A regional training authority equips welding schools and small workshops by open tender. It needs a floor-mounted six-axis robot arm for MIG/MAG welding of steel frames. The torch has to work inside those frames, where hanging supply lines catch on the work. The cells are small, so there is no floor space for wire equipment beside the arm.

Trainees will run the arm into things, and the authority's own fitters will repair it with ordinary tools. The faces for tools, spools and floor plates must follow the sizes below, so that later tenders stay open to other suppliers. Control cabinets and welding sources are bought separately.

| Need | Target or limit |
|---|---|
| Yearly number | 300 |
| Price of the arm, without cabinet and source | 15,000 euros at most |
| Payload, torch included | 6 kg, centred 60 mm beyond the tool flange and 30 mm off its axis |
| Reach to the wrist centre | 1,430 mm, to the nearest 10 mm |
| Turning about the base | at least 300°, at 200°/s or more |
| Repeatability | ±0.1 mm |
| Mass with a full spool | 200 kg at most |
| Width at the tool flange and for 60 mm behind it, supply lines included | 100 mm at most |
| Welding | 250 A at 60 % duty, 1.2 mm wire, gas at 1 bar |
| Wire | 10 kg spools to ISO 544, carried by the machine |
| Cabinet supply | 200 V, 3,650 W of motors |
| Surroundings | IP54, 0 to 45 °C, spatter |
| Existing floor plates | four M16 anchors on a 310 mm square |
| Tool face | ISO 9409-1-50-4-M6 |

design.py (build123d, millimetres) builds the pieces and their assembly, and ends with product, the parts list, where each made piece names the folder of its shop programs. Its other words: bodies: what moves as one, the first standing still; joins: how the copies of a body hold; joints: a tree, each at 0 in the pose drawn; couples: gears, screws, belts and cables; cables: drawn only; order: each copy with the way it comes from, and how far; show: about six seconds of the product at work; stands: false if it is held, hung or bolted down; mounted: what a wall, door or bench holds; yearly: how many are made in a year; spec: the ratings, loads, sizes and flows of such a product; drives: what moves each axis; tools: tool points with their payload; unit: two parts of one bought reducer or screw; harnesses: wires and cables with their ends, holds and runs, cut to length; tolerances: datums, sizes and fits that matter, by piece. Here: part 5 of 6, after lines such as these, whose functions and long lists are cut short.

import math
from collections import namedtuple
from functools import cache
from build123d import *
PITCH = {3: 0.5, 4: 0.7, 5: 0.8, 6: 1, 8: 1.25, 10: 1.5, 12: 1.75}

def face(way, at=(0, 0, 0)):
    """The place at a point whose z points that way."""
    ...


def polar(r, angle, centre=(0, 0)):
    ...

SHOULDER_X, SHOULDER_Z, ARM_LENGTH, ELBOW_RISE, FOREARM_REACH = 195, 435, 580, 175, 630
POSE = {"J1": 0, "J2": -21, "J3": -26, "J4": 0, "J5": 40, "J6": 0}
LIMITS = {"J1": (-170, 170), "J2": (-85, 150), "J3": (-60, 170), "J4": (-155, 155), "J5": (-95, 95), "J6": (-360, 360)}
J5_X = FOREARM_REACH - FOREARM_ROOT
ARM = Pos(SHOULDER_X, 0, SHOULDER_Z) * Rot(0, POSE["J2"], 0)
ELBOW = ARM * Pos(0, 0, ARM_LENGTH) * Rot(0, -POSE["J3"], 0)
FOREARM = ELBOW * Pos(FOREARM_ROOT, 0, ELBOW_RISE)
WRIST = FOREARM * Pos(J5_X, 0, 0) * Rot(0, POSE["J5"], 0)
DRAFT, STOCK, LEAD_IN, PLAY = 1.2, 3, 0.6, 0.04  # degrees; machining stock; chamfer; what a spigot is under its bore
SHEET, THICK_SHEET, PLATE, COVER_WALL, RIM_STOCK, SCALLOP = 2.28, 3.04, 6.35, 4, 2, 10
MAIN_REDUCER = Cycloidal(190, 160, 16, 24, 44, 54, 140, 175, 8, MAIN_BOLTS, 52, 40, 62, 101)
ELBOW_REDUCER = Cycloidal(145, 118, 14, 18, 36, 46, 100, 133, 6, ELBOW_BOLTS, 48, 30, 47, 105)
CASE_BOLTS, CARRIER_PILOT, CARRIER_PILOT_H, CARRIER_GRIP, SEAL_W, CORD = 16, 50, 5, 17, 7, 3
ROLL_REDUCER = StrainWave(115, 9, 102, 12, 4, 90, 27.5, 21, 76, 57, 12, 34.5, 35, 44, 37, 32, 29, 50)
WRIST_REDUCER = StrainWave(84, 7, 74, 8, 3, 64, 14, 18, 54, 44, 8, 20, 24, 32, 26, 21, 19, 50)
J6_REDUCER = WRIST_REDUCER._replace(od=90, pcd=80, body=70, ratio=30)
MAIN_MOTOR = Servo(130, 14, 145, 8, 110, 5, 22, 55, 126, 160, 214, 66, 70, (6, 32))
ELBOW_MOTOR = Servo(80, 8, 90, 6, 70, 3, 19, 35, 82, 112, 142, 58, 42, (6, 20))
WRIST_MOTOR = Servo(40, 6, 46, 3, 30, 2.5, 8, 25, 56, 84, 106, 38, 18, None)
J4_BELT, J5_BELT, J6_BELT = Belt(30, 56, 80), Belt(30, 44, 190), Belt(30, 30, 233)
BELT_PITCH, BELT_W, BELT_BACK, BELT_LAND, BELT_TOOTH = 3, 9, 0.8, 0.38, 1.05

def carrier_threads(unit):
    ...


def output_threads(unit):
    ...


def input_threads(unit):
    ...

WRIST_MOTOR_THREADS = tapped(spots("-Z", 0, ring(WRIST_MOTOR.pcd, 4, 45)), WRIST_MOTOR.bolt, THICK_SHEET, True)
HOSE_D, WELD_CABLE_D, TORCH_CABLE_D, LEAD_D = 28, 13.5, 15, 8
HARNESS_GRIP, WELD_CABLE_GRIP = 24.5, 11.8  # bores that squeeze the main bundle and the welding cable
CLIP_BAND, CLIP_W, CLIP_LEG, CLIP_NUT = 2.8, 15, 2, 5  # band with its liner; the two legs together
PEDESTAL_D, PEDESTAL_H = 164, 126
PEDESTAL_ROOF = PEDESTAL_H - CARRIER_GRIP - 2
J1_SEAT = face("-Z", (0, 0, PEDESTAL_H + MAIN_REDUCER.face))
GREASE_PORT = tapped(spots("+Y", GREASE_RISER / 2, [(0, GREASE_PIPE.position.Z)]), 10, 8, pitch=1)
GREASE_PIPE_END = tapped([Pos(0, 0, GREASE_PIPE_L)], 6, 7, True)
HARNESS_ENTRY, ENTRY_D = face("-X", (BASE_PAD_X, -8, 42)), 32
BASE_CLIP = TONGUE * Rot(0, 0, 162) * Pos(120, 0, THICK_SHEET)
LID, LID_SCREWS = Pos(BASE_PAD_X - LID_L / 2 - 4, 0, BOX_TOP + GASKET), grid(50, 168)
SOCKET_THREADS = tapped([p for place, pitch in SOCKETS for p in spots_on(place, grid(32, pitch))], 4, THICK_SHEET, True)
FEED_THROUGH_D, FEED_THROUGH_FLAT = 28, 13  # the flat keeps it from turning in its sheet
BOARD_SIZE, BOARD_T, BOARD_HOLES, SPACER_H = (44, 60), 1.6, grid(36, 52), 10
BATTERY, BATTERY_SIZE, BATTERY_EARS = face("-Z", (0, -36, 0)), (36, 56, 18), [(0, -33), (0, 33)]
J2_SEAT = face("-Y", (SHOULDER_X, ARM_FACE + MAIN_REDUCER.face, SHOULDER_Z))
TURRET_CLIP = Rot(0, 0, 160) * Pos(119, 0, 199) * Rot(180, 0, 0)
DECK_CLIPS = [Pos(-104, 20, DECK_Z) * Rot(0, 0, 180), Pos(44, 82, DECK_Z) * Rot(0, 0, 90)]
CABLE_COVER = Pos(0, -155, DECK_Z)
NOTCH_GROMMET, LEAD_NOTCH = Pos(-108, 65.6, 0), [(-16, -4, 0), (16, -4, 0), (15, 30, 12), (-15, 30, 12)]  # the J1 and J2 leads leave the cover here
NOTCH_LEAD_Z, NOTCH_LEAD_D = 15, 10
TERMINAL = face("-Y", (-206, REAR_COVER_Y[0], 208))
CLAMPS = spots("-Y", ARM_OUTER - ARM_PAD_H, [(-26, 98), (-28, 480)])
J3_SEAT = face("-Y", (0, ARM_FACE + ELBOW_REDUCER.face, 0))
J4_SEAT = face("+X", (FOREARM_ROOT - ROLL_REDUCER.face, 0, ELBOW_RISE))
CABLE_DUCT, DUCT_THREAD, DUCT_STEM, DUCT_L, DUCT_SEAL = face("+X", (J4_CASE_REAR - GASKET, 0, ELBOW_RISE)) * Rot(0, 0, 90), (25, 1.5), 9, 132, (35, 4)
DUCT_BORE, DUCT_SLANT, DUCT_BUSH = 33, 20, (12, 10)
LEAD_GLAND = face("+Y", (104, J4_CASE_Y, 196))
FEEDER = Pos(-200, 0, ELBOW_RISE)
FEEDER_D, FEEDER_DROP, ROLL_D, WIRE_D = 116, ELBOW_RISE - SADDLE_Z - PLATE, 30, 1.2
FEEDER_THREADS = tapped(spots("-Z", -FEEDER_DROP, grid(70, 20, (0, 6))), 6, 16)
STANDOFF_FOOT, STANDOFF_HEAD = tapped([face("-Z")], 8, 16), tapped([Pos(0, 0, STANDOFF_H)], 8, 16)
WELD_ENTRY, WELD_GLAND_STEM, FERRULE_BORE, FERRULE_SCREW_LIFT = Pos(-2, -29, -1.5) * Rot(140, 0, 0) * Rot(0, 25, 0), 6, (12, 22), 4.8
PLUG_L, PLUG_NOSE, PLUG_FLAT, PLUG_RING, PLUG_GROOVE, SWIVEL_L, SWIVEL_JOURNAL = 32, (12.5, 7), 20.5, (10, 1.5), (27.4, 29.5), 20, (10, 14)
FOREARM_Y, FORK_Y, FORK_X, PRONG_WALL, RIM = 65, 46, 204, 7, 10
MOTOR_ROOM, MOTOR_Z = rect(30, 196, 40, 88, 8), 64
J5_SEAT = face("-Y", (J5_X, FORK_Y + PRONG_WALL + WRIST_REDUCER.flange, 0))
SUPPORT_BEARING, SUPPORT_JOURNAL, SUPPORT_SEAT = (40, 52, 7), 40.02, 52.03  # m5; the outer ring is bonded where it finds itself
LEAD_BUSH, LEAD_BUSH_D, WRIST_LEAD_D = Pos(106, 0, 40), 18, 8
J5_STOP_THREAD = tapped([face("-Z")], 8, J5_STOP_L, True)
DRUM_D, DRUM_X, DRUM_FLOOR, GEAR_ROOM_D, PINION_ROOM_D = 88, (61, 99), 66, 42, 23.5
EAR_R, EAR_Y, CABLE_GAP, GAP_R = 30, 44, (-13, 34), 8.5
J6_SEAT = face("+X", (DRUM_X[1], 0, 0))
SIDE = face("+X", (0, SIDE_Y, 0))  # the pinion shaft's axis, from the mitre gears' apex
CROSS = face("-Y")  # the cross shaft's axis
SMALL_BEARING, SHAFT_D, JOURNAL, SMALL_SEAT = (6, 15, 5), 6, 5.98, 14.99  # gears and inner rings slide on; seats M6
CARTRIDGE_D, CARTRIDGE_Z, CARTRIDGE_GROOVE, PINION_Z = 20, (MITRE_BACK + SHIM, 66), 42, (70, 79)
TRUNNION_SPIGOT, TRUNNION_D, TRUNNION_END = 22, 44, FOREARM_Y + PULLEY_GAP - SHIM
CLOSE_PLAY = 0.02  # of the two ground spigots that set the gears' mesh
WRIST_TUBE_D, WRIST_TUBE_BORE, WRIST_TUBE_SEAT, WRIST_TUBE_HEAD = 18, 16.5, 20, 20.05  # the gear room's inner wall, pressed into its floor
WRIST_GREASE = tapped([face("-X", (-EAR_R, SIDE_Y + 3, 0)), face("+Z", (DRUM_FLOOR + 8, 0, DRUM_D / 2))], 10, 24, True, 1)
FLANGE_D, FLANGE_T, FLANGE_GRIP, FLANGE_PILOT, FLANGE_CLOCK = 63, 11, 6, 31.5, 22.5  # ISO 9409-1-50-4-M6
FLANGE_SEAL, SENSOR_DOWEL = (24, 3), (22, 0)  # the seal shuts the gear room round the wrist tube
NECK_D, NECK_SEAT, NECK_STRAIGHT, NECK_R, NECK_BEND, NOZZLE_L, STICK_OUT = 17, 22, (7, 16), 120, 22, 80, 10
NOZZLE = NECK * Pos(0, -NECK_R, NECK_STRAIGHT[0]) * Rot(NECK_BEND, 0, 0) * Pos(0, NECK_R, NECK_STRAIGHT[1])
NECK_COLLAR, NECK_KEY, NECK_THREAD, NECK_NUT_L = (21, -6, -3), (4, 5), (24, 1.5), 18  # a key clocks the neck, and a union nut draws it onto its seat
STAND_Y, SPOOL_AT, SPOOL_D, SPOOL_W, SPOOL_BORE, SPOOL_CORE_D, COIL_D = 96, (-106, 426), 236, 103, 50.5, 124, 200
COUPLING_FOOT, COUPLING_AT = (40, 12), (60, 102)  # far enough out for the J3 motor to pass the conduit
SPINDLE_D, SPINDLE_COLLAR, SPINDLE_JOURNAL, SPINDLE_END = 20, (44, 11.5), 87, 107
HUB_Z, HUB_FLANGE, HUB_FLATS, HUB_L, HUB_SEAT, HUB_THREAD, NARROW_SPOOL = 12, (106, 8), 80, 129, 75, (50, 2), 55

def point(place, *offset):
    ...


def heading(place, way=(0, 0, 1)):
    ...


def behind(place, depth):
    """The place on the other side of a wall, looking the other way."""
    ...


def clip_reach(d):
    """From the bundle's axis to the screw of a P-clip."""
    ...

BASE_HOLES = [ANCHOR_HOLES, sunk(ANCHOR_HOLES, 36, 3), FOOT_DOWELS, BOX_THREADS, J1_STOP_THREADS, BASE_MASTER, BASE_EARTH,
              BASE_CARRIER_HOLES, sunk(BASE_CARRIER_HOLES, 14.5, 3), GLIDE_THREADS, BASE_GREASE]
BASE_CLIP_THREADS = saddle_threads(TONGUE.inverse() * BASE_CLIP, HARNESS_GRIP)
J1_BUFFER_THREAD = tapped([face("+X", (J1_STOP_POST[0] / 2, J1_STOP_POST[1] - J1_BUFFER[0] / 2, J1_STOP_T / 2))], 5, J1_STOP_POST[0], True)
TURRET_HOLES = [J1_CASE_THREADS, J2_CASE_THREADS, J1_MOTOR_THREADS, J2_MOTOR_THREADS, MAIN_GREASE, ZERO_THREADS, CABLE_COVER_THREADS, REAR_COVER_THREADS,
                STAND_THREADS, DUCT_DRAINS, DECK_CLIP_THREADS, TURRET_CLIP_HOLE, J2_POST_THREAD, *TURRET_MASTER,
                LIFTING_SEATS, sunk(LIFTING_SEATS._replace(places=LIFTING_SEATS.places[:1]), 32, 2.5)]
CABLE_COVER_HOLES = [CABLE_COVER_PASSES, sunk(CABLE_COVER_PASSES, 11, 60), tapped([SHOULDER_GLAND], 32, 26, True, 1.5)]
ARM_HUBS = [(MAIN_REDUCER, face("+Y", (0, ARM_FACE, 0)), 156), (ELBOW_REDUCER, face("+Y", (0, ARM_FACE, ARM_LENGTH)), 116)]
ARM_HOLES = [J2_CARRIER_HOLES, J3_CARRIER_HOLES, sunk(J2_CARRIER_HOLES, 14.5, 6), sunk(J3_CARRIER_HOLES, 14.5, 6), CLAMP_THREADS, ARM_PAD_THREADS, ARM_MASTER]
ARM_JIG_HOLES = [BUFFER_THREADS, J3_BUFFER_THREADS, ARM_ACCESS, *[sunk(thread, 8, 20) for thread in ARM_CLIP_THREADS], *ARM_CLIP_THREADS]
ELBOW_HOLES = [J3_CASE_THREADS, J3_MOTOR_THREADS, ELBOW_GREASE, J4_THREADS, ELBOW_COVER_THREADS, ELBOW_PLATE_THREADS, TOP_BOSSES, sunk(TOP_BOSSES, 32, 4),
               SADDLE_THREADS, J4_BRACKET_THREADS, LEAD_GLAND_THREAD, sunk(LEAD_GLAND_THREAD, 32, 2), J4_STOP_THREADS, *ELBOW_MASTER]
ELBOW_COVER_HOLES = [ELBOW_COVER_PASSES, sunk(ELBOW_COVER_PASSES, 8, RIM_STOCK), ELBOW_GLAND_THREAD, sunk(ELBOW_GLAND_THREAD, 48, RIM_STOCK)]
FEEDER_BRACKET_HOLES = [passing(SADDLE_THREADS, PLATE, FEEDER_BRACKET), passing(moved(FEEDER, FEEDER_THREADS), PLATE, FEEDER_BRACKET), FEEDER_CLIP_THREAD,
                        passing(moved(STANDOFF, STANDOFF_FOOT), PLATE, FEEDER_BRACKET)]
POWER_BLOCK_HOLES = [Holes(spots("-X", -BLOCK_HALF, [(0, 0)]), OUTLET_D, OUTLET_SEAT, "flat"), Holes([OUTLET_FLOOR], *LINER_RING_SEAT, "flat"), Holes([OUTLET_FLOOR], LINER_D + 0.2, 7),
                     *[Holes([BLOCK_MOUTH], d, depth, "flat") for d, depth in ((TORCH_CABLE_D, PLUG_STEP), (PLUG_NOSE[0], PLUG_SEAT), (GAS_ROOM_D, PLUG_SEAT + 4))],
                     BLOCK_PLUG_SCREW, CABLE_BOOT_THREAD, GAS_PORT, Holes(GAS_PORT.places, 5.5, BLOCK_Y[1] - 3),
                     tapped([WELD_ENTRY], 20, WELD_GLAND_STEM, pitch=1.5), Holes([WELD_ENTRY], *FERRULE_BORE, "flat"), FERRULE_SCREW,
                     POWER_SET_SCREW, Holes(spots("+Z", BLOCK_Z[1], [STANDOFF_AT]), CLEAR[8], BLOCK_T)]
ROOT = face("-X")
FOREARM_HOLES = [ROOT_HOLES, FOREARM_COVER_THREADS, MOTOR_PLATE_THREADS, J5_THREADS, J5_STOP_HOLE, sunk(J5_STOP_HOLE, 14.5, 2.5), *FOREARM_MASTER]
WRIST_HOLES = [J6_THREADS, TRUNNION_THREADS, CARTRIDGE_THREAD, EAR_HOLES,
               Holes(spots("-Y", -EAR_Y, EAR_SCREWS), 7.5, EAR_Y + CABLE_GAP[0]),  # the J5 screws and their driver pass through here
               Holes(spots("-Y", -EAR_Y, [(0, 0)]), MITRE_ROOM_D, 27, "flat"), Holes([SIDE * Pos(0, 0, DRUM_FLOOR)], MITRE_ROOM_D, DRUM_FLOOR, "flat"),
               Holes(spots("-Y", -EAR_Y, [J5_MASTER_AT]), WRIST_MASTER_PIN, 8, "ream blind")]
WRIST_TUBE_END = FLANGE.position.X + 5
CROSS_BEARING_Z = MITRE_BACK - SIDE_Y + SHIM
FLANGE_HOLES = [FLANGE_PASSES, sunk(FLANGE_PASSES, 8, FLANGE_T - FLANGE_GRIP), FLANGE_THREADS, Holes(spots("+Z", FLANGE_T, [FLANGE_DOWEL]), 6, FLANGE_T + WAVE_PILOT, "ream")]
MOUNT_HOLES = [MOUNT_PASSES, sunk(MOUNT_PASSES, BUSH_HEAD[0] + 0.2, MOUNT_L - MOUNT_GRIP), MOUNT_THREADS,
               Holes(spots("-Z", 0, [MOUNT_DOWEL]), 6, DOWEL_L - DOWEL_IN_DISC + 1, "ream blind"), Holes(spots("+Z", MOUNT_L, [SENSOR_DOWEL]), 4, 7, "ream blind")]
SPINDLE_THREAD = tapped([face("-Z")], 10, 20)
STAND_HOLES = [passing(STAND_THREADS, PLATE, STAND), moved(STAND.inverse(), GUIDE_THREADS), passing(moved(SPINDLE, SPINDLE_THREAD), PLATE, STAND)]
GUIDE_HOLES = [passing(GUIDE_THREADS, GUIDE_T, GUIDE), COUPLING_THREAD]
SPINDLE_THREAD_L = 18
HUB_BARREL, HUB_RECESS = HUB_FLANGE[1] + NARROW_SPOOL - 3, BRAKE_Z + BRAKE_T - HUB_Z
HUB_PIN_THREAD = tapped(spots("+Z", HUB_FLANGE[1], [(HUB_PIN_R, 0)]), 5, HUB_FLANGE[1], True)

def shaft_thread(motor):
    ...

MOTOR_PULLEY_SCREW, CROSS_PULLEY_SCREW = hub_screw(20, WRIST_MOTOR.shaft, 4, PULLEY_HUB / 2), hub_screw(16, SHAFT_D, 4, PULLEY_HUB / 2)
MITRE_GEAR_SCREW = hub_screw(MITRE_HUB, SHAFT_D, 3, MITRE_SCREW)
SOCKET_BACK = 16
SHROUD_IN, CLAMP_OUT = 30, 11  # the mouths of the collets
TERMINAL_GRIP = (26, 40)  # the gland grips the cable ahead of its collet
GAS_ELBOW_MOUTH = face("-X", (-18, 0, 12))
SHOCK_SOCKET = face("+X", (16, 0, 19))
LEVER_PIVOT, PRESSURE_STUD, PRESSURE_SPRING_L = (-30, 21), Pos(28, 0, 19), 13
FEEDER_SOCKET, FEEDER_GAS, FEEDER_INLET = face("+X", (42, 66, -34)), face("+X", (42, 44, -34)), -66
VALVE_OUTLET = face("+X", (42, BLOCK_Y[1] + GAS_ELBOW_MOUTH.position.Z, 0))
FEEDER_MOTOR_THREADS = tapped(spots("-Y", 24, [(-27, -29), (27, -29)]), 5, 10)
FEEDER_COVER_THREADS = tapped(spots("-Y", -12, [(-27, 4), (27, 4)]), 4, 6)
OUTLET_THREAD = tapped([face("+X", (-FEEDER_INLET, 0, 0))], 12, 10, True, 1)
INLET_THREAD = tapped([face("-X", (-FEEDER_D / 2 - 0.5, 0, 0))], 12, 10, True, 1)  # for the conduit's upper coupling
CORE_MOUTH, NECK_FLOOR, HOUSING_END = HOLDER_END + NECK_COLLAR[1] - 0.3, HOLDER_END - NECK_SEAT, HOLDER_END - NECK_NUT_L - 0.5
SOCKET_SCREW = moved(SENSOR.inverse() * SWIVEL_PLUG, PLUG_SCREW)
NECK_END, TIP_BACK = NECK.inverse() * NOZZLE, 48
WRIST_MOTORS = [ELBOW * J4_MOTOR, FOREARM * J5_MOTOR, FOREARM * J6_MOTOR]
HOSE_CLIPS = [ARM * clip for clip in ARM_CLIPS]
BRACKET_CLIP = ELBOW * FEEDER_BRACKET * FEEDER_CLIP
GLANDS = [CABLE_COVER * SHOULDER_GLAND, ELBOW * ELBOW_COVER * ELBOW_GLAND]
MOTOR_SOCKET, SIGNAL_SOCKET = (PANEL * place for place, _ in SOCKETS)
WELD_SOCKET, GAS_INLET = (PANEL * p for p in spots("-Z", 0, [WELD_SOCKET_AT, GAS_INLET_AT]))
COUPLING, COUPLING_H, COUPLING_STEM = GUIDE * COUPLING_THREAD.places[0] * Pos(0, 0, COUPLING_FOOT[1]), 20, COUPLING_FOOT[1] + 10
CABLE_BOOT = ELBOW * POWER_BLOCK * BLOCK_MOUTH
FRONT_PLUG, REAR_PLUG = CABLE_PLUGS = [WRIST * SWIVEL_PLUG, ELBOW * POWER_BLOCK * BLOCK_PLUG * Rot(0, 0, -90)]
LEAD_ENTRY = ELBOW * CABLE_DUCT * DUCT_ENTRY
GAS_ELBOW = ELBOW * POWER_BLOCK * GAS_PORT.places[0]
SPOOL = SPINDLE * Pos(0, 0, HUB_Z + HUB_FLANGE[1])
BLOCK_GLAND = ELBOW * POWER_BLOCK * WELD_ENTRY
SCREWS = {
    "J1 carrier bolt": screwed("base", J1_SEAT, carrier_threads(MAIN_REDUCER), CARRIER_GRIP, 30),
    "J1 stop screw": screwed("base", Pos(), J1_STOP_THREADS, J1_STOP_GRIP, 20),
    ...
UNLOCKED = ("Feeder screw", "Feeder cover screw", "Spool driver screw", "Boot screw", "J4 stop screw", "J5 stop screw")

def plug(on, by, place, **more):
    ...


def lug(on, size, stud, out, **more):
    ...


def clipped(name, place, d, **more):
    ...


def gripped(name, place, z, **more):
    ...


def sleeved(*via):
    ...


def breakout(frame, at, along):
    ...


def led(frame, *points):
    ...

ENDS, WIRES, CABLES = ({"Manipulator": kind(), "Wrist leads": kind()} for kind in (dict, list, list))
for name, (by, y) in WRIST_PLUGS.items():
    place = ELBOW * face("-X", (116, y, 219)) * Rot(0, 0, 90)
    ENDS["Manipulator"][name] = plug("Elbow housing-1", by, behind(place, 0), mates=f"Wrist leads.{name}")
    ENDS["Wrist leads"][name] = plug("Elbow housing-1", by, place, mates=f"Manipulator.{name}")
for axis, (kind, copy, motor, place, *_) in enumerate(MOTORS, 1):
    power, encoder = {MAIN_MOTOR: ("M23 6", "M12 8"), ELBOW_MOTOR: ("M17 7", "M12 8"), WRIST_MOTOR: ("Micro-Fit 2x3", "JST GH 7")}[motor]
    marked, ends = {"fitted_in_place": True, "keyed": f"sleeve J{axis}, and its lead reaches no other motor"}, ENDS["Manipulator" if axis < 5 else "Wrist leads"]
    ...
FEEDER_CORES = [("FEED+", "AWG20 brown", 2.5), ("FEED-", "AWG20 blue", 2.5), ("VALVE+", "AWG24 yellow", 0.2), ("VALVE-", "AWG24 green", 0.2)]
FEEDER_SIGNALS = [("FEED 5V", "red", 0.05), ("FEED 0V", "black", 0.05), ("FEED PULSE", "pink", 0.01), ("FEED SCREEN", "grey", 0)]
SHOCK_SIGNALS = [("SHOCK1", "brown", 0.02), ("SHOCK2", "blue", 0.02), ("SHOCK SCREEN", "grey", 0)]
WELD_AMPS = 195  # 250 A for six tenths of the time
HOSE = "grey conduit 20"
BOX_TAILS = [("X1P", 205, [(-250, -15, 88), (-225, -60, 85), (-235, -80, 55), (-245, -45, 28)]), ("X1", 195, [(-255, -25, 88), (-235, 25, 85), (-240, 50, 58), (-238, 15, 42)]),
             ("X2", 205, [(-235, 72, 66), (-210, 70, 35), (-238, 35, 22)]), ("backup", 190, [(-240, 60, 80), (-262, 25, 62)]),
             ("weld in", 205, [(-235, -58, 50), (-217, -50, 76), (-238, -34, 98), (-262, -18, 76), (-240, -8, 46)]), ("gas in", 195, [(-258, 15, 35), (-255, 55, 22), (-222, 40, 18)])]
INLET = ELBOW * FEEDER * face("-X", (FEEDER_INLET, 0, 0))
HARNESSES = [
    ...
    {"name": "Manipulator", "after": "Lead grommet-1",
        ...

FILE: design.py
     "ends": {
         **{name: plug("Connector plate-1", f"heavy-duty {pins}", socket * face("-Z", (0, y, -SOCKET_BACK)), drawn=copy, amps=amps, keyed="housings of two sizes", fitted_in_place=True)
            for name, copy, socket, y, pins, amps in (("X1P", "Motor socket-1", MOTOR_SOCKET, -22, 6, 40), ("X1", "Motor socket-1", MOTOR_SOCKET, 16, 37, 10), ("X2", "Panel socket-1", SIGNAL_SOCKET, 0, 42, 10))},
         "backup": {"board": "Battery board-1", "ref": "J3", "fitted_in_place": True},
         "earth": lug("Earth screw-1", 6, SCREWS["Earth screw"].places[0], (0, 1, 0)),
         "weld in": plug("Welding socket-1", "screw", behind(WELD_SOCKET, SHROUD_IN), mm2=35, pitch=11),
         "weld out": plug("Welding terminal-1", "screw", behind(TERMINAL, SHROUD_IN), mm2=35, pitch=11),
         "gas in": plug("Gas inlet-1", "fitting", GAS_INLET * face("-Z", (0, 0, -10))),
         "gas out": plug("Feeder gear motor-1", "fitting", ELBOW * FEEDER * FEEDER_GAS),
         "feeder": plug("Feeder gear motor-1", "M17 9", ELBOW * FEEDER * FEEDER_SOCKET, fitted_in_place=True),
         "shock": plug("Torch cable boot-1", "M8 3", CABLE_BOOT * SHOCK_SOCKET, fitted_in_place=True),
         **ENDS["Manipulator"]},
     "holds": {
         "box": breakout(HARNESS_ENTRY, (0, 0, 16), (0, 0, -1)),
         "entry": gripped("Harness grommet-1", HARNESS_ENTRY, SHEET / 2, after="@connector box"),
         "base": clipped("Harness clip-1", BASE_CLIP, HARNESS_GRIP, after="@connector box"),
         **{name: clipped(copy, clip, HOSE_D, after=copy) for name, copy, clip in zip(("turret", "arm foot", "arm head"), ("Turret clip-1", "Conduit clip-1", "Conduit clip-2"), [TURRET_CLIP, *HOSE_CLIPS])},
         "duct": breakout(Pos(), (-134, -45, 184), (0, -1, 0)),
         "cover": breakout(Pos(), (-122, -150, 236), (0, -0.4, 1)),
         "notch": gripped("Notch grommet-1", CABLE_COVER * NOTCH_GROMMET * face("+Y", (0, 0, NOTCH_LEAD_Z)), 0, after="@cable cover"),
         "deck": breakout(Pos(), (-107, -50, 247), (0, 1, 0)),
         **{name: clipped(f"Lead clip-{k}", clip, LEAD_D, after=f"Lead clip-{k}") for k, name, clip in zip((1, 2), ("deck rear", "deck front"), DECK_CLIPS)},
         "bracket": clipped("Feeder lead clip-1", BRACKET_CLIP, LEAD_D, after="Feeder lead clip-1"),
         "J1": breakout(Pos(), (-96, -14, 268), (0, 0.5, 1)),
         "J2": breakout(Pos(), (160, 76, 290), (1, 0, 1)),
         "shoulder": gripped("Conduit gland-1", GLANDS[0], 8, after="@cable cover"),
         "elbow": gripped("Conduit gland-2", GLANDS[1], 8, after="@elbow cover"),
         "case": breakout(ELBOW, (162, -36, 178), (0, 0.1, 1)),
         "J4": breakout(ELBOW, (128, -36, 150), (-0.3, 0, -1)),
         "gland": gripped("Lead gland-1", ELBOW * LEAD_GLAND, 8),
         "back": breakout(ELBOW, (62, 112, 160), (-1, 0, -1))},
     "runs": [
         *[{"via": [end, length, *way, "box"], "cover": "ties"} for end, length, way in BOX_TAILS], ["earth", 65, "box"],
         {"via": ["box", 15, "entry", 93, "base"], "cover": "braid"},
         {"via": ["base", 780, *[(*polar(128, a), z) for a, z in ((120, 35), (70, 35), (25, 36), (1, 59), (-9, 109), (1, 159), (25, 181), (70, 182), (115, 182))], "turret", 92, "duct"], "cover": "braid"},
         ["duct", 300, (-150, -72, 182), (-185, -62, 175), (-205, -25, 170), (-210, 0, 198), (-208, -30, 226), (-206, -90, 212), "weld out"],
         {"via": ["duct", 135, (-130, -118, 196), "cover", 172, (-100, -184, 312), "shoulder"], "cover": "braid"},
         sleeved("cover", 82, (-113, -128, 262), "notch", 39.5, "deck", 72, "deck rear", 192, (-80, 72, 242), (-20, 82, 240), "deck front", 135, "J2"),
         sleeved("deck", 48, "J1", 35, "M1"), sleeved("J1", 190, (-116, -4, 380), "E1"), sleeved("J2", 90, "M2"), sleeved("J2", 200, (192, 200, 310), "E2"),
         {"via": ["shoulder", 395, (49, -232, 400), (130, -243, 420), (180, -185, 435), "arm foot", 360, "arm head", 575, *led(ELBOW, (-2, -190, -8), (50, -265, 55), (135, -200, 125)), "elbow"], "cover": HOSE},
         ["elbow", 70, "case"], ["case", 46, "J4"], ["J4", 45, "M4"], ["J4", 52, "E4"], ["case", 75, "XM"], ["case", 61, "XE"],
         {"via": ["case", 142, *led(ELBOW, (156, -4, 208)), "gland", 82, "back"], "cover": "grey sleeve"},
         sleeved("back", 115, "M3"), sleeved("back", 135, "E3"), ["back", 108, "shock"], {"via": ["back", 135, "bracket", 80, "feeder"], "cover": "white tape"}, ["bracket", 126, "gas out"]],
     "wires": [*WIRES["Manipulator"], ["PE", "X1.37", "earth.1", "2.5 mm2 green-yellow"], *[["WELD+", f"weld in.{k}", f"weld out.{k}", "35 mm2 black silicone", WELD_AMPS / 2] for k in (1, 2)],
               *[[net, f"X2.{30 + pin}", f"feeder.{pin}", f"{wire} PTFE flex", amps] for pin, (net, wire, amps) in enumerate(FEEDER_CORES, 1)]],
     "cables": [*CABLES["Manipulator"], {"kind": "white soft PA12 hose 6x4", "d": 6, "from": "gas in", "to": "gas out"},
                {"kind": "3x0.14 screened robot cable", "d": 3.2, "from": "X2", "to": "feeder", "cores": [[net, str(30 + pin), str(pin), *core] for pin, (net, *core) in enumerate(FEEDER_SIGNALS, 5)]},
                {"kind": "2x0.14 screened twisted robot cable", "d": 3, "from": "X2", "to": "shock", "cores": [[net, str(38 + pin), str(pin), *core] for pin, (net, *core) in enumerate(SHOCK_SIGNALS, 1)]}]},
    # Sleeved against the torch cable and spatter; each motor's two leads have a loop, so that it is plugged before it slides in
    {"name": "Wrist leads", "after": "Lead grommet-1", "ends": ENDS["Wrist leads"],
     "holds": {"plugs": breakout(LEAD_ENTRY, (0, 0, 24), (0, 0, -1)), "anchor": gripped("Lead bush-1", LEAD_ENTRY, -DUCT_BUSH[1] / 2),
               "forearm": gripped("Lead grommet-1", FOREARM * LEAD_BUSH, -1), "wrist": breakout(FOREARM, (106, 0, 52), (0, 0, 1))},
     "runs": [["XM", 56, *led(ELBOW, (82, 4, 218), (82, 10, 208)), "plugs"], ["XE", 68, *led(ELBOW, (84, -31, 214), (72, -16, 208)), "plugs"],
              sleeved("plugs", 29, "anchor", 270, *led(ELBOW, (155, 0, 186), (200, 0, 183.5), (262, 0, 183)), *led(FOREARM, (70, 0, 14)), "forearm"), ["forearm", 13, "wrist"],
              *[["wrist", 105, *led(FOREARM, (106 + side * dx, side * y / 2, z), (106 + side * 6, side * y, (z + MOTOR_Z) / 2)), f"{end}{axis}"]
                for axis, side in ((5, 1), (6, -1)) for end, dx, y, z in (("M", 6, -22, 83), ("E", -2, 34, 50))]],
     "wires": WIRES["Wrist leads"], "cables": CABLES["Wrist leads"]},
    {"name": "Battery lead", "after": "Battery board-1",
     "ends": {"cells": plug("Encoder battery-1", "lead", LID * BATTERY * face("-Y", (-11, -BATTERY_SIZE[1] / 2, 14))), "inlet": {"board": "Battery board-1", "ref": "J1"}},
     "runs": [["cells", 45, "inlet"]],
     "wires": [["CELL1", "cells.1", "inlet.1", "AWG26 red", 0.001], ["GND", "cells.2", "inlet.2", "AWG26 black", 0.001]]},

    {"name": "Welding cable", "after": "Cable clamp-2",
     "ends": {"terminal": plug("Welding terminal-1", "screw", TERMINAL * Pos(0, 0, CLAMP_OUT), mm2=50),
              "block": plug("Power block-1", "ferrule", BLOCK_GLAND * Pos(0, 0, 2 - FERRULE_BORE[1]), mm2=50)},
     "holds": {"gland": gripped("Terminal gland-1", TERMINAL, sum(TERMINAL_GRIP) / 2), "relief": gripped("Block gland-1", BLOCK_GLAND, 8),
               **{name: {"by": f"Cable clamp-{k}", "at": point(ARM * clamp, 0, 0, WELD_CABLE_D / 2), "along": heading(ARM)} for k, (name, clamp) in enumerate(zip(("foot", "head"), CLAMPS), 1)}},
     "runs": [["terminal", 20, "gland"],
              sleeved("gland", 660, (-165, -302, 222), (-45, -331, 266), (90, -301, 356), (155, -226, 446), "foot", 383, "head", 450,
                      *led(ELBOW, (-8, -190, -40), (-40, -250, 22), (-54, -215, 95), (-30, -120, 116)), "relief"), ["relief", 23, "block"]],
     "wires": [["WELD+", "terminal.1", "block.1", "50 mm2 black silicone", WELD_AMPS]]},
    {"name": "Gas hose", "after": "@power block",
     "ends": {"valve": plug("Feeder gear motor-1", "fitting", ELBOW * FEEDER * VALVE_OUTLET), "block": plug("Gas elbow-1", "fitting", GAS_ELBOW * GAS_ELBOW_MOUTH)},
     "runs": [["valve", 106, "block"]],
     "cables": [{"kind": "white soft PA12 hose 6x4", "d": 6, "from": "valve", "to": "block"}]},
    # A coaxial cable: the wire's liner inside a 6 mm gas tube, and round that the copper and the shock sensor's pair.
    # The rear swivel takes up J4 and the front one J6, so the cable only bends. With J5 at 0 and the shock sensor off, it is pushed in whole from the flange,
    # through wrist tube, cable sleeve and duct into the power block. In the order its two ends come in one after the other
    {"name": "Torch cable", "after": "@front cable end",
     "ends": {name: plug(f"Torch swivel-{k}", "mould", behind(place, SWIVEL_L), drawn=f"Swivel jacket-{k}") for k, (name, place) in enumerate(zip(("front", "rear"), CABLE_PLUGS), 1)},
     "runs": [["rear", 752, *led(ELBOW, (60, 0, ELBOW_RISE), (135, 0, ELBOW_RISE), (190, 0, ELBOW_RISE - 3), (250, 0, ELBOW_RISE - 4)), *led(FOREARM, (60, 0, -4), (220, 0, -14), (J5_X, 0, -6)),
               *led(WRIST, (DRUM_FLOOR, 0, 0)), "front"]],
     "cables": [{"kind": "1x50 grey silicone flex torch cable with gas tube and sensor pair", "d": TORCH_CABLE_D, "from": "rear", "to": "front",
                 "cores": [["WELD+", "1", "1", "black", WELD_AMPS], *[[net, str(pin), str(pin), f"{colour} 0.25 mm2", amps] for pin, (net, colour, amps) in enumerate(SHOCK_SIGNALS[:2], 2)]]}]},
]

WIRE_PATH = [  # the welding wire: off the spool, through its conduit to the feeder, and out of the tip
    {"d": WIRE_D, "finish": "copper", "through": [["turret", point(SPOOL, -71, 71, SPOOL_W / 2), heading(COUPLING)], ["turret", point(COUPLING, 0, 0, -COUPLING_STEM), heading(COUPLING)]]},
    # The conduit is a Bowden casing that hangs free, 1,900 long: with bends of 90 radius it needs 1,880 at full stretch. Its slack bows out to the far side
    {"d": 12, "finish": "#505050 plastic", "through": [["turret", point(COUPLING, 0, 0, COUPLING_H), heading(COUPLING)], ["turret", (-392, 330, 595), (-0.1, 1, 0.2)],
                                                         ["lower arm", (-446, 900, 860), (0, 0, 1)], ["elbow", (-355, 140, 1150), (0.2, -1, 0.15)], ["elbow", INLET.position, -heading(INLET)]]},
    {"d": WIRE_D, "finish": "copper", "through": [["flange", point(WRIST * NOZZLE, 0, 0, z), heading(WRIST * NOZZLE)] for z in (NOZZLE_L, NOZZLE_L + 2 + STICK_OUT)]},
]

SEAM = [(-21, 25, -17, -27, -48, -43), (-15, 19, -27, -27, -66, 7), (-5, 17, -29, -27, -67, 26), (7, 19, -28, -28, -68, 11), (16, 25, -22, -30, -69, 45), (7, 29, -16, -99, -94, 92)]
LIFTED, SECOND_STATION = (45, 10, 20, 0, -20, 0), (150, 62, 28, 60, 25, -150)
SEAM_STEP, WIRE_SPEED = 0.5, 130  # seconds; mm a second


def moves(angles, steps_welded):
    fed = math.degrees(2 * WIRE_SPEED * SEAM_STEP * steps_welded)
    return {**dict(zip(POSE, angles)), "feed roll": round(fed / ROLL_D), "pressure roll": -round(fed / ROLL_D), "spool": round(fed / COIL_D)}


SHOW = [{"move": moves(SEAM[0], 0), "seconds": 0.9},
        *[{"move": moves(angles, k), "seconds": SEAM_STEP, "steady": True} for k, angles in enumerate(SEAM[1:], 1)],
        *[{"move": moves(angles, len(SEAM) - 1), "seconds": seconds} for angles, seconds in ((LIFTED, 0.7), (SECOND_STATION, 1), ((0,) * 6, 1.3))]]


# ================================================================ product
def made(name, material, finish, **more):
    return {name: {"folder": name.lower().replace(" ", "_"), "material": material, "finish": finish, **more}}


def bought(what, material, finish, grams, *threads, **more):
    return {"bought": what, "material": material, "finish": finish, "grams": grams, **({"threads": sum(threads, [])} if threads else {}), **more}


def female(*patterns):
    return [{"male": False, "d": h.d, "pitch": h.pitch, "from": p.position, "to": point(p, 0, 0, -h.depth)} for h in patterns if "tap" in h.kind for p in h.places]


def thread(male, d, pitch, z0, z1, place=Pos()):
    return [{"male": male, "d": d, "pitch": pitch, "from": point(place, 0, 0, z0), "to": point(place, 0, 0, z1)}]


def servo(name, what, motor, grams):
    rotor_threads = [female(shaft_thread(motor))] if motor.key else []
    return {f"{name} stator": bought(what, "aluminium", BLACK, grams[0]), f"{name} rotor": bought(what, "steel", STEEL, grams[1], *rotor_threads),
            f"{name} brake": bought(what, "steel", "grey paint", grams[2]), f"{name} encoder": bought(what, "aluminium", "aluminium", grams[3])}


def cycloidal(name, what, unit, grams):
    return {f"{name} reducer case": bought(what, "bearing steel", "#d8d8d8 paint", grams[0]), f"{name} input gear": bought(what, "alloy steel", STEEL, grams[2]),
            f"{name} reducer carrier": bought(what, "bearing steel", STEEL, grams[1], female(carrier_threads(unit)))}


def strain_wave(name, what, unit, grams):
    return {f"{name} reducer housing": bought(what, "alloy steel", "grey steel", grams[0]),
            f"{name} reducer output": bought(what, "bearing steel", STEEL, grams[1], female(output_threads(unit))),
            f"{name} wave generator": bought(what, "alloy steel", STEEL, grams[2], female(input_threads(unit)))}


def titled(name):
    return f"{name}, thread lock" if name in SCREWS and SCREWS[name].body != "base" and name not in UNLOCKED else name


def copies(name, numbers=None):
    return [f"{titled(name)}-{k}" for k in numbers or range(1, len(SCREWS[name].places) + 1)]


def motor_copies(name, k, parts=("stator", "rotor", "brake", "encoder")):
    return [f"{name} motor {part}-{k}" for part in parts]


def motor_case(name, k):
    return motor_copies(name, k, ("stator", "brake", "encoder"))


def wave_copies(name, k):
    return [f"{name} {part}-{k}" for part in ("reducer housing", "reducer output", "wave generator")]


def put(names, place, travel):
    """A step that brings copies in along the place's z, or from behind it if the travel is negative."""
    return {"put": [names] if isinstance(names, str) else names, "from": heading(place) * math.copysign(1, travel), "travel": abs(travel)}


def lead(names, place, *moves):
    """A step of several straight moves, given in the place's own directions, from the seat outward."""
    return {"put": [names] if isinstance(names, str) else names, "path": [heading(place, move) for move in moves]}


def drive_in(*names, recess=5):
    """One step for each of these names and each direction in which its screws go in."""
    steps = {}
    for name in names:
        for copy, place in zip(copies(name), SCREWS[name].places):
            steps.setdefault((name, *(round(v, 3) for v in heading(place))), put([], place, SCREWS[name].length + recess))["put"].append(copy)
    return list(steps.values())


def group(name, first, *steps):
    return {"group": name, "steps": [{"put": [first] if isinstance(first, str) else first}, *steps]}


def geared_motor(joint, name, k, place):
    """Keys the input gear on its motor, and bolts that to the joint."""
    return [group(f"{joint} motor", motor_copies(name, k), put(f"{name} motor key-{k}", place * face("+X"), 15), put(f"{name} input gear-{k}", place, 70),
                  put(f"Bonded seal-{joint[1]}", place, 10), *drive_in(f"{joint} gear screw")),
            put(f"@{joint} motor", place, -110), *drive_in(f"{joint} motor bolt")]


def sealed_reducer(joint, name, k, place):
    return [put(f"{name} shaft seal-{k}", place, -30), group(f"{joint} reducer", [f"{name} reducer case-{k}", f"{name} reducer carrier-{k}"], put(f"{name} O-ring-{k}", place, -20)),
            put(f"@{joint} reducer", place, 90), *drive_in(f"{joint} case bolt"), put(f"Carrier O-ring-{joint[1]}", place, 15)]


def belt_motor(joint, k, plate):
    place = WRIST_MOTORS[k - 1]
    return group(f"{joint} motor", motor_copies("Wrist", k), put(plate, place, 60), *drive_in(f"{joint} motor screw", recess=WRIST_MOTOR.length),
                 put(f"Motor pulley-{k}", place, 25), *drive_in(f"{joint} set screw"))


def shaft_bearing(k):
    return [f"Shaft bearing inner ring-{k}", f"Shaft bearing outer ring-{k}"]


def hinge(name, on, moves, place, **more):
    limits = {"range": [end - POSE[name] for end in LIMITS[name]]} if name in LIMITS else {}
    return {"name": name, "type": "hinge", "on": on, "moves": moves, "at": place.position, "axis": heading(place), **limits, **more}


def fit(place, z, d, size, **more):
    """A round seat on the place's axis, with its band."""
    return {"at": point(place, 0, 0, z), "d": d, "size": size, "ra": 1.6, **more}


def drive_fits(unit, motor, place):
    """The pilots of a cycloidal reducer and of its motor, which set the mesh of the input gear."""
    return [fit(place, -8, unit.body, "H7"), fit(place, 3 - unit.gap, motor.pilot, "H7", position=0.06)]


WHITE, BLACK, STEEL, ZINC = "#ececec paint", "#141414 paint", "bright steel", "zinc steel"
FEEDER_UNIT = "robot wire feeder, two rolls and a sprung pressure lever, suppressed 24 V 60 W gear motor with encoder, gas valve, insulating housing"
SENSOR_UNIT = "torch shock sensor, 350 A: insulated socket, flexible braid round a gas hose, keyed neck seat on a sprung rocker, trips at 3.4 N m, gives 10 degrees, 24 V break contact on spring pins"
SPOOL_UNIT = "spool of 1.2 mm MAG wire, 236 x 103, ISO 544 bore and driving hole, 10 kg"
SUPPORT_UNIT = "thin section bearing 40 x 52 x 7, radial, 3.4 kN, sealed, C3"
SHAFT_BEARING_UNIT = "deep groove ball bearing 696-2RS, 6 x 15 x 5, radial, 1.3 kN, sealed, C3"
SWIVEL_UNIT = "swivel end of the torch cable, 350 A: insulated stem with the liner's end, 15 mm plug with contact band and gas seal, slip rings for the sensor"
NECK_UNIT = "robot MAG torch neck, 22 degrees, 350 A, air cooled, keyed, with its liner and an insulated union nut M24 x 1.5"
NOZZLE_UNIT = "conical gas nozzle, 12 mm mouth, plated, crimped on an insulating bush M14 x 1"
TERMINAL_UNIT = "insulated feed-through terminal, 315 A, two shrouded collets for 35 mm2, and one for 50 mm2 behind a strain relief gland"
COUPLING_UNIT = "insulating quick coupling for wire conduit, M12 x 1, with foot"
FEEDER_PARTS = ["Feeder housing-1", "Feeder gear motor-1", "Pressure lever-1", "Pressure spring-1", "Pressure knob-1"]
SENSOR_PARTS = ["Shock sensor-1", *[f"Sensor {part}-1" for part in ("liner", "socket", "braid", "spring", "rocker", "core", "boot")]]
FRONT_STEM, REAR_STEM = ([f"Torch swivel-{k}", f"Swivel jacket-{k}", liner] for k, liner in ((1, "Liner nose-1"), (2, "Liner end-1")))
BOX_NUTS, PLATE_NUTS = copies("Clinch nut", range(1, 5)), copies("Clinch nut", range(5, 13))
UP, NEAR, FAR, AHEAD = face("+Z"), face("-Y"), face("+Y"), face("+X")

PIECES = {
    **made("Base", "cast iron", BLACK, threads=female(*BASE_HOLES)),
    **made("Connector box", "steel DC01", BLACK),
    **made("Connector plate", "steel DC01", BLACK, threads=female(SOCKET_THREADS)),
    **made("Battery lid", "steel DC01", BLACK),
    **made("Battery board", "FR4", "green plastic"),
    **made("Box tray", "steel DC01", BLACK),
    **made("Turret", "ductile iron", WHITE, threads=female(*TURRET_HOLES)),
    **made("Zero mark", "aluminium 5052-H32", "aluminium"),
    **made("Cable cover", "aluminium A356", WHITE, threads=female(*CABLE_COVER_HOLES)),
    **made("Rear turret cover", "steel DC01", WHITE),
    **made("Lower arm", "ductile iron", WHITE, threads=female(*ARM_HOLES, *ARM_JIG_HOLES)),
    **made("Cable clamp", "acetal (POM)", "white plastic"),
    **made("Elbow housing", "aluminium A356", WHITE, threads=female(*ELBOW_HOLES)),
    **made("Elbow cover", "aluminium A356", WHITE, threads=female(*ELBOW_COVER_HOLES)),
    **made("Elbow gasket", "rubber NBR", "black rubber"),
    **made("Rear plate gasket", "rubber NBR", "black rubber"),
    **made("Elbow rear plate", "steel DC01", WHITE),
    **made("J4 motor bracket", "steel DC01", ZINC, threads=female(WRIST_MOTOR_THREADS)),
    **made("J4 pulley", "aluminium 6061-T6", "aluminium"),
    **made("J5 pulley", "aluminium 6061-T6", "aluminium"),
    **made("Cable sleeve", "acetal (POM)", "white plastic"),
    **made("Forearm", "aluminium A356", WHITE, threads=female(*FOREARM_HOLES)),
    **made("Motor plate", "steel DC01", ZINC, threads=female(WRIST_MOTOR_THREADS)),
    **made("Near forearm cover", "aluminium A356", BLACK),
    **made("Far forearm cover", "aluminium A356", BLACK),
    **made("Forearm gasket", "rubber NBR", "black rubber"),
    **made("Wrist housing", "aluminium 6061-T6", WHITE, threads=female(*WRIST_HOLES, WRIST_GREASE)),
    **made("Trunnion", "steel C45", STEEL),
    **made("Cross shaft", "steel C45", STEEL),
    **made("Pinion sleeve", "steel C45", STEEL),
    **made("Pinion shaft", "alloy steel 42CrMo4", STEEL),
    **made("Hollow gear", "alloy steel 42CrMo4", STEEL),
    **made("Tool flange", "steel C45", "nickel", threads=female(*FLANGE_HOLES)),
    **made("Insulating disc", "phenolic laminate", "black plastic"),
    **made("Torch mount", "aluminium 6061-T6", "aluminium", threads=female(*MOUNT_HOLES)),
    **made("Feeder bracket", "mild steel S235", WHITE, threads=female(*FEEDER_BRACKET_HOLES)),
    **made("Power block", "brass C360", WHITE, threads=female(*POWER_BLOCK_HOLES)),
    **made("Spool stand", "mild steel S235", BLACK, threads=female(*STAND_HOLES)),
    **made("Guide arm", "mild steel S235", BLACK, threads=female(*GUIDE_HOLES)),
    **made("Spool spindle", "steel C45", ZINC, threads=female(SPINDLE_THREAD) + thread(True, 12, PITCH[12], SPINDLE_END, SPINDLE_END - SPINDLE_THREAD_L)),
    **made("Spool hub", "acetal (POM)", "black plastic", threads=female(HUB_PIN_THREAD) + thread(True, *HUB_THREAD, HUB_L, HUB_BARREL)),
    **made("Spool nut", "acetal (POM)", "black plastic", threads=thread(False, *HUB_THREAD, 0, 16)),
    **made("Brake spring", "spring steel", "blackened steel"),
    **made("Lid gasket", "rubber NBR", "black rubber"),
    **made("J1 stop", "mild steel S235", "blackened steel", threads=female(J1_BUFFER_THREAD)),
    **made("J2 post", "steel C45", ZINC),
    **made("J4 stop", "acetal (POM)", "white plastic"),
    **made("J5 stop", "acetal (POM)", "white plastic", threads=female(J5_STOP_THREAD)),
    **made("Harness tongue", "steel DC01", BLACK, threads=female(BASE_CLIP_THREADS)),
    **made("Connector gasket", "rubber NBR", "black rubber"),
    **made("Glide ring", "acetal (POM)", "white plastic"),
    **made("Cable duct", "acetal (POM)", "white plastic", threads=thread(True, *DUCT_THREAD, -DUCT_STEM, -2)),
    **made("Wrist tube", "steel C45", "blackened steel"),
    **made("Grease riser", "aluminium 6061-T6", "aluminium", threads=female(GREASE_PORT) + thread(True, 10, 1, PEDESTAL_ROOF + 10, PEDESTAL_ROOF)),
    **servo("Main motor", "AC servo motor, 130 flange, 1300 W, 8.3 N m, 4500 rpm, 200 V, with 24 V holding brake 12 N m and 23-bit absolute encoder", MAIN_MOTOR, (5000, 2400, 1300, 300)),
    **servo("J3 motor", "AC servo motor, 80 flange, 750 W, 2.4 N m, 6000 rpm, 200 V, with 24 V holding brake 3.2 N m and 23-bit absolute encoder", ELBOW_MOTOR, (1600, 750, 600, 150)),
    **servo("Wrist motor", "AC servo motor, 40 flange, 100 W, 0.32 N m, 6000 rpm, 200 V, with 24 V holding brake 0.35 N m and 17-bit absolute encoder", WRIST_MOTOR, (330, 110, 170, 40)),
    **cycloidal("Main", "two-stage cycloidal reducer, 190 across, 101 to 1, 600 N m, with angular-contact main bearings and output seal", MAIN_REDUCER, (3200, 6000, 450)),
    **cycloidal("J3", "two-stage cycloidal reducer, 145 across, 105 to 1, 245 N m, with angular-contact main bearings and output seal", ELBOW_REDUCER, (1800, 2800, 200)),
    **strain_wave("J4", "strain wave reducer size 25, hollow with spigots, 50 to 1, 39 N m, bore 29, sealed crossed roller bearing, gap seals on the input, drag 0.15 N m", ROLL_REDUCER, (1400, 450, 160)),
    **strain_wave("J5", "strain wave reducer size 17, flat and hollow, 50 to 1, 16 N m, bore 19, sealed crossed roller bearing, gap seals on the input, drag 0.06 N m", WRIST_REDUCER, (480, 200, 70)),
    **strain_wave("J6", "strain wave reducer size 20, flat and hollow, 30 to 1, 15 N m, bore 19, sealed crossed roller bearing, open input, drag 0.1 N m", J6_REDUCER, (600, 200, 70)),
    "Main motor key": bought("parallel key DIN6885 A 6 x 6 x 32, steel C45", "steel C45", STEEL, 9),
    "J3 motor key": bought("parallel key DIN6885 A 6 x 6 x 20, steel C45", "steel C45", STEEL, 5),
    "Main O-ring": {"bought": "ORING 155x3", "material": "rubber NBR"},
    "J3 O-ring": {"bought": "ORING 113x3", "material": "rubber NBR"},
    "Carrier O-ring": {"bought": "ORING 45x2", "material": "rubber NBR"},
    "Gas O-ring": {"bought": "ORING 7x1.5", "material": "rubber FKM"},
    "Liner O-ring": {"bought": "ORING 4x1.5", "material": "rubber FKM"},
    "Plug O-ring": {"bought": "ORING 10x1.5", "material": "rubber FKM"},
    "Flange seal": bought("rotary shaft seal 18 x 24 x 3, springless, FKM", "rubber FKM", "brown rubber", 1.5),
    "Duct seal": bought("rotary shaft seal 28 x 35 x 4, springless, NBR", "rubber NBR", "black rubber", 3),
    "Rim seal": bought("axial lip seal ring, 313 across, 4 wide, NBR", "rubber NBR", "black rubber", 8),
    "Bonded seal": bought("bonded seal M6, 6.7 x 11 x 1, nitrile, 400 bar", "steel", ZINC, 0.4),
    "Main shaft seal": bought("rotary shaft seal 40 x 62 x 7, type A, FKM", "rubber FKM", "brown rubber", 22),
    "J3 shaft seal": bought("rotary shaft seal 30 x 47 x 7, type A, FKM", "rubber FKM", "brown rubber", 13),
    "Grease plug": bought("taper screw plug DIN906 M10x1, steel, hexagon socket 5", "steel", ZINC, 4, thread(True, 10, 1, 0, -8)),
    "Grease pipe": bought("steel grease pipe 10 x 2.5, 169.5 long, threaded M10 x 1 outside at one end and M6 inside at the other", "steel", ZINC, 78, female(GREASE_PIPE_END), thread(True, 10, 1, 8, 0)),
    "Grease nipple": bought("straight grease nipple M6 x 1, cone head", "steel", ZINC, 3, thread(True, 6, 1, 0, -5.5)),
    "Motor pulley": bought("timing pulley HTD 3M, 30 teeth, 9 mm belt, bore 8", "aluminium 6061", "aluminium", 24, female(MOTOR_PULLEY_SCREW)),
    "Cross shaft pulley": bought("timing pulley HTD 3M, 30 teeth, 9 mm belt, bore 6", "aluminium 6061", "aluminium", 23, female(CROSS_PULLEY_SCREW)),
    **{f"{joint} belt": bought(f"timing belt HTD 3M, 3 mm pitch, 9 wide, endless, {belt.teeth * BELT_PITCH} long, {belt.teeth} teeth", "rubber", "black rubber", round(0.06 * belt.teeth), flexible=True)
       for joint, belt in (("J4", J4_BELT), ("J5", J5_BELT), ("J6", J6_BELT))},
    "Mitre gear": bought("mitre bevel gear, module 0.8, 20 teeth, bore 6, hardened", "hardened steel", STEEL, 8, female(MITRE_GEAR_SCREW)),
    "Shaft bearing inner ring": bought(SHAFT_BEARING_UNIT, "bearing steel", STEEL, 1.3),
    "Shaft bearing outer ring": bought(SHAFT_BEARING_UNIT, "bearing steel", STEEL, 2.6),
    "Support bearing inner ring": bought(SUPPORT_UNIT, "bearing steel", STEEL, 14),
    "Support bearing outer ring": bought(SUPPORT_UNIT, "bearing steel", STEEL, 19),
    "Shim": bought("shim ring 6 x 8.5 x 0.5, brass", "brass", "brass", 0.1),
    "Board spacer": bought("brass hexagon spacer M3 x 10, tapped through", "brass", "brass", 1.6, thread(False, 3, PITCH[3], 0, SPACER_H)),
    "Encoder battery": bought("encoder backup battery box, two ER14505 primary cells, 3.6 V, fused, with leads", "ABS", "black plastic", 55),
    "Motor socket": bought("heavy-duty bulkhead socket with flange gasket, IP65, size 16B, crimp contacts: 6 of 40 A, 36 of 10 A and earth, 250 V", "aluminium", "dark grey paint", 230),
    "Panel socket": bought("heavy-duty bulkhead socket with flange gasket, IP65, size 10B, 42 crimp contacts and earth, 250 V 10 A", "aluminium", "dark grey paint", 170),
    "Welding socket": bought("insulated welding panel socket 35-50, 315 A, two shrouded collets for 35 mm2", "PA6-GF30", "black plastic", 120, thread(True, FEED_THROUGH_D, 1.5, 0, -SHROUD_IN)),
    "Welding terminal": bought(TERMINAL_UNIT, "PA6-GF30", "white plastic", 100, thread(True, FEED_THROUGH_D, 1.5, 0, -SHROUD_IN)),
    "Terminal gland": bought(TERMINAL_UNIT, "PA6", "white plastic", 18),
    "Bush nut": bought("lock nut M28 x 1.5, polyamide", "PA6", "black plastic", 3, thread(False, FEED_THROUGH_D, 1.5, 0, 6)),
    "Duct nut": bought("lock nut M25 x 1.5, polyamide", "PA6", "white plastic", 2, thread(False, *DUCT_THREAD, 0, 5)),
    "Gas inlet": bought("bulkhead push-in union for 6 mm hose, M12 x 0.75", "brass", "nickel", 22, thread(True, 12, 0.75, 0, -10)),
    "Gas inlet nut": bought("thin panel nut M12x0.75, hexagon 14, 2 thick, brass", "brass", "nickel", 1, thread(False, 12, 0.75, 0, 2)),
    "Clinch nut": {"bought": "CLINCH M4"},
    "Battery nut": {"bought": "ISO10511 M3"},
    "Terminal cap": bought("insulating cap for an M8 cap screw", "silicone", "white plastic", 1.5),
    "Insulating bush": bought("insulating shoulder bush for M6, 8 x 10, glass epoxy", "FR4", "black plastic", 0.7),
    "Earth lock washer": bought("serrated lock washer 6.4 x 11 x 0.7", "spring steel", ZINC, 0.4),
    "Harness clip": bought("cushioned saddle clamp for 25 mm, band 15 wide, two holes for M5", "steel", ZINC, 30),
    "Base glide tape": bought("self-adhesive polyamide glide tape, 100 x 0.5, 810 long", "PA6", "white plastic", 46),
    "Turret glide tape": bought("self-adhesive polyamide glide tape, 50 x 0.5, 645 long", "PA6", "white plastic", 18),
    "Turret clip": bought("cushioned loop clamp for 28 mm, band 15 wide, captive M6 nut, with a split rubber sleeve of bore 24.5", "steel", ZINC, 29,
                          thread(False, 6, PITCH[6], CLIP_LEG, CLIP_LEG + CLIP_NUT, Pos(clip_reach(HOSE_D), 0))),
    "Conduit clip": bought("cushioned loop clamp for 27 mm, band 15 wide, M6", "steel", ZINC, 22),
    "Lead clip": bought("cushioned loop clamp for 7.5 mm, band 15 wide, M6", "steel", ZINC, 11),
    "Feeder lead clip": bought("cushioned loop clamp for 9 mm, band 15 wide, M6", "steel", ZINC, 11),
    "Conduit gland": bought("conduit gland M32 x 1.5 for 28 mm flexible conduit", "PA6", "#606060 plastic", 16, thread(True, 32, 1.5, 0, -10)),
    "Lead gland": bought("multi-cable gland M20 x 1.5, nylon", "PA6", "grey plastic", 10, thread(True, 20, 1.5, 0, -10)),
    "Block gland": bought("strain relief gland M20 x 1.5 for 10 to 14 mm cable, nylon", "PA6", "white plastic", 9, thread(True, 20, 1.5, 0, -WELD_GLAND_STEM)),
    "Harness grommet": bought("rubber grommet for a 32 mm hole, bore 24.5, 2.3 mm panel", "rubber", "black rubber", 7),
    "Lead bush": bought("slit rubber cable bush for a 12 mm hole, bore 8, 10 long", "rubber", "black rubber", 0.8),
    "Notch grommet": bought("slit rubber edge grommet for a 30 x 30 notch, bore 10, 4 mm wall", "rubber", "black rubber", 10),
    "Lead grommet": bought("slit rubber grommet for an 18 mm hole, bore 8, 7 mm wall", "rubber", "black rubber", 2),
    "J2 buffer": bought("rubber stop buffer 20 x 6 with M6 stud", "rubber", "grey rubber", 7, thread(True, 6, 1, 0, -8)),
    "J1 buffer": bought("polyurethane stop buffer 16 x 6, 95 Shore A, with M5 stud", "TPU", "black rubber", 4, thread(True, 5, PITCH[5], 0, -7)),
    "Post buffer": bought("polyurethane stop buffer 40 x 25, 90 Shore A, on a steel washer for M10", "TPU", "grey rubber", 58),
    "J3 buffer": bought("polyurethane stop buffer 28 x 40, 95 Shore A, with M6 stud", "TPU", "black rubber", 40, thread(True, 6, PITCH[6], 0, -9)),
    "Window cap": bought("rubber blanking plug for a 12 mm hole", "rubber", "black rubber", 0.6),
    "Stand-off insulator": bought("stand-off insulator 25 x 65, glass polyester, M8 inserts", "PBT-GF30", "white plastic", 75, female(STANDOFF_FOOT, STANDOFF_HEAD)),
    "Gas elbow": bought("swivelling push-in elbow for 6 mm hose, M10 x 1 with sealing ring, plastic body", "PBT-GF30", "white plastic", 9, thread(True, 10, 1, 0, -8)),
    "Spool driver bush": bought("steel spacer 5.3 x 9 x 8", "steel", ZINC, 2.6),
    "Sensor dowel": {"bought": "ISO2338 4x10"},
    "Eye bolt": bought("eye bolt M8 x 17, zinc-plated", "steel", ZINC, 55, thread(True, 8, PITCH[8], 0, -17)),
    "Flange dowel": {"bought": "ISO2338 6x12"},
    "Torch swivel": bought(SWIVEL_UNIT, "copper", "copper", 22),
    "Swivel jacket": bought(SWIVEL_UNIT, "PPS-GF40", "white plastic", 2),
    "Swivel plug": bought(SWIVEL_UNIT, "brass", "brass", 28),
    "Liner nose": bought(SWIVEL_UNIT, "brass", "brass", 4),
    "Liner end": bought(SWIVEL_UNIT, "brass", "brass", 7),
    "Shock sensor": bought(SENSOR_UNIT, "aluminium", "aluminium", 60),
    "Sensor liner": bought(SENSOR_UNIT, "PPS-GF40", "black plastic", 19),
    "Sensor socket": bought(SENSOR_UNIT, "brass", "brass", 82, female(SOCKET_SCREW)),
    "Sensor braid": bought(SENSOR_UNIT, "copper", "copper", 12),
    "Sensor spring": bought(SENSOR_UNIT, "spring steel", STEEL, 22),
    "Sensor rocker": bought(SENSOR_UNIT, "PPS-GF40", "light grey plastic", 36),
    "Sensor core": bought(SENSOR_UNIT, "brass", "brass", 64, thread(True, *NECK_THREAD, CORE_MOUTH, HOUSING_END)),
    "Sensor boot": bought(SENSOR_UNIT, "rubber", "black rubber", 9),
    "Torch neck": bought(NECK_UNIT, "copper", "black plastic", 160, thread(True, 14, 1, 0, 10, NECK_END), thread(False, 10, 1, 10, 0, NECK_END)),
    "Neck liner": bought(NECK_UNIT, "brass", "brass", 18),
    "Neck nut": bought(NECK_UNIT, "PPS-GF40", "white plastic", 14, thread(False, *NECK_THREAD, -NECK_NUT_L, NECK_COLLAR[1] + 0.5)),
    "Gas diffuser": bought("gas diffuser and tip holder, M10 x 1 to M6", "brass", "brass", 30, thread(True, 10, 1, 10, 2), thread(False, 6, 1, 56, 46)),
    "Contact tip": bought("contact tip M6 for 1.2 mm wire", "copper", "copper", 11, thread(True, 6, 1, 56, TIP_BACK)),
    "Gas nozzle": bought(NOZZLE_UNIT, "copper", "nickel", 60),
    "Nozzle insulator": bought(NOZZLE_UNIT, "ceramic", "white plastic", 3, thread(False, 14, 1, 0, 15)),
    "Torch cable boot": bought("insulating boot for the torch cable's plug, with two spring pins and an M8 socket for the sensor pair", "PA6-GF30", "white plastic", 8),
    "Feeder housing": bought(FEEDER_UNIT, "PA6-GF30", "white plastic", 420, female(FEEDER_THREADS, FEEDER_COVER_THREADS, INLET_THREAD, OUTLET_THREAD), thread(True, 4, PITCH[4], 22, 6, PRESSURE_STUD)),
    "Feeder cover": bought(FEEDER_UNIT, "PC", "white plastic", 18),
    "Feeder gear motor": bought(FEEDER_UNIT, "steel", "light grey paint", 1700, female(FEEDER_MOTOR_THREADS)),
    "Feeder outlet tube": bought(FEEDER_UNIT, "brass", "light grey plastic", 100, thread(True, 12, 1, -FEEDER_INLET, -FEEDER_INLET - 10)),
    "Feed roll": bought(FEEDER_UNIT, "hardened steel", STEEL, 65),
    "Pressure roll": bought(FEEDER_UNIT, "hardened steel", STEEL, 48),
    "Pressure lever": bought(FEEDER_UNIT, "steel", ZINC, 28),
    "Pressure spring": bought(FEEDER_UNIT, "spring steel", STEEL, 2),
    "Pressure knob": bought(FEEDER_UNIT, "brass", "nickel", 7, thread(False, 4, PITCH[4], 0, 6)),
    "Conduit coupling": bought(COUPLING_UNIT, "acetal (POM)", "white plastic", 10, thread(True, 12, 1, -COUPLING_FOOT[1], -COUPLING_STEM)),
    "Coupling foot": bought(COUPLING_UNIT, "acetal (POM)", "black plastic", 19),
    "Inlet coupling": bought("insulating quick coupling for wire conduit, M12 x 1, short", "acetal (POM)", "white plastic", 4, thread(True, 12, 1, 0, -INLET_THREAD.depth)),
    "Brake washer": {"bought": "ISO7089 M20"},
    "Spindle washer": {"bought": "ISO7089 M12"},
    "J4 stop washer": bought("large plain washer M6, 6.4 x 18 x 1.6", "steel", ZINC, 2.8),
    "Spindle nut": {"bought": "ISO7040 M12"},
    "Spool": bought(SPOOL_UNIT, "PS", "#4a4a4a plastic", 600),
    "Wire coil": bought(SPOOL_UNIT, "steel", "copper", 10000),
    **{titled(name): {"bought": f"{s.standard} M{s.d}x{s.length}",
                      "finish": "blackened steel" if "carrier" in name or name in ("Forearm cover screw", "Feeder cover screw") or s.body == "base" else ZINC}
       for name, s in SCREWS.items()},
}

FITS = {
    "Base": [fit(Pos(), PEDESTAL_H + 2, CARRIER_PILOT - PLAY, "h7")],
    "Turret": drive_fits(MAIN_REDUCER, MAIN_MOTOR, J1_SEAT) + drive_fits(MAIN_REDUCER, MAIN_MOTOR, J2_SEAT),
    "Lower arm": [fit(place, 2, CARRIER_PILOT - PLAY, "h7", position=0.1) for _, place, _ in ARM_HUBS],
    "Elbow housing": [*drive_fits(ELBOW_REDUCER, ELBOW_MOTOR, J3_SEAT), fit(J4_SEAT, -10, ROLL_REDUCER.body, "H7")],
    "Forearm": [fit(J5_SEAT, 10, WRIST_REDUCER.body, "H7"), fit(Pos(J5_X, 0) * CROSS, FORK_Y + 3, SUPPORT_SEAT, "JS7", position=0.05), fit(ROOT, 0.7, ROLL_REDUCER.output, "H7")],
    "Wrist housing": [fit(J6_SEAT, -7, J6_REDUCER.body, "H7"), fit(SIDE, 55, CARTRIDGE_D, "H7", position=0.05), fit(CROSS, EAR_Y - 2, TRUNNION_SPIGOT, "H7"),
                      fit(CROSS, 1.3 - EAR_Y, WRIST_REDUCER.output, "H7"), fit(AHEAD, DRUM_FLOOR - 2, WRIST_TUBE_SEAT, "H7")],
    "Wrist tube": [fit(Pos(), DRUM_FLOOR - 2, WRIST_TUBE_HEAD, "js6", ra=0.8), fit(Pos(), WRIST_TUBE_END - 3, WRIST_TUBE_D, "h9", ra=0.4)],
    "Trunnion": [fit(Pos(), FORK_Y + 3, SUPPORT_JOURNAL, "h5", ra=0.8), *[fit(Pos(), z, SMALL_SEAT, "JS6", ra=0.8) for z in (CROSS_BEARING_Z + 2, TRUNNION_END - 2)],
                 fit(Pos(), EAR_Y - 1.2, TRUNNION_SPIGOT - CLOSE_PLAY, "h6", ra=0.8)],
    "Pinion sleeve": [*[fit(Pos(), z, SMALL_SEAT, "JS6", ra=0.8) for z in (CARTRIDGE_Z[0] + 2, CARTRIDGE_Z[1] - 2)], *[fit(Pos(), z, CARTRIDGE_D - CLOSE_PLAY, "h6", ra=0.8) for z in (28, 55)]],
    **{shaft: [fit(Pos(), 60, JOURNAL, "h6", ra=0.4)] for shaft in ("Cross shaft", "Pinion shaft")},
    "Tool flange": [fit(Pos(), FLANGE_T - 3, FLANGE_PILOT, "H7"), fit(Pos(), FLANGE_T - 3, FLANGE_D, "h8"), fit(Pos(), -0.8, J6_REDUCER.output, "H7"), fit(Pos(), 3, FLANGE_SEAL[0], "H8")],
}

BODIES = {
    "base": ["Base-1", "Main reducer carrier-1", "Carrier O-ring-1"],
    "turret": ["Turret-1", *copies("Main reducer case", (1, 2)), *copies("Main O-ring", (1, 2)), *copies("Main shaft seal", (1, 2)), *motor_case("Main", 1), *motor_case("Main", 2),
               *copies("Grease plug", (1, 2, 3, 4)), "Zero mark-1", "Cable cover-1", "Conduit gland-1", *copies("Lead clip", (1, 2)), "Turret clip-1", "Rear turret cover-1", "Welding terminal-1", "Bush nut-2",
               "Terminal gland-1", "Turret glide tape-1", "J2 post-1", "Post buffer-1", "Notch grommet-1",
               "Spool stand-1", "Guide arm-1", "Conduit coupling-1", "Coupling foot-1", "Spool spindle-1", "Brake washer-1", "Brake spring-1", "Spindle washer-1", "Spindle nut-1"],
    "lower arm": ["Lower arm-1", "Main reducer carrier-2", "J3 reducer carrier-1", *copies("Cable clamp", (1, 2)), *copies("J2 buffer", (1, 2)), *copies("J3 buffer", (1, 2)),
                  *copies("Conduit clip", (1, 2)), *copies("Carrier O-ring", (2, 3))],
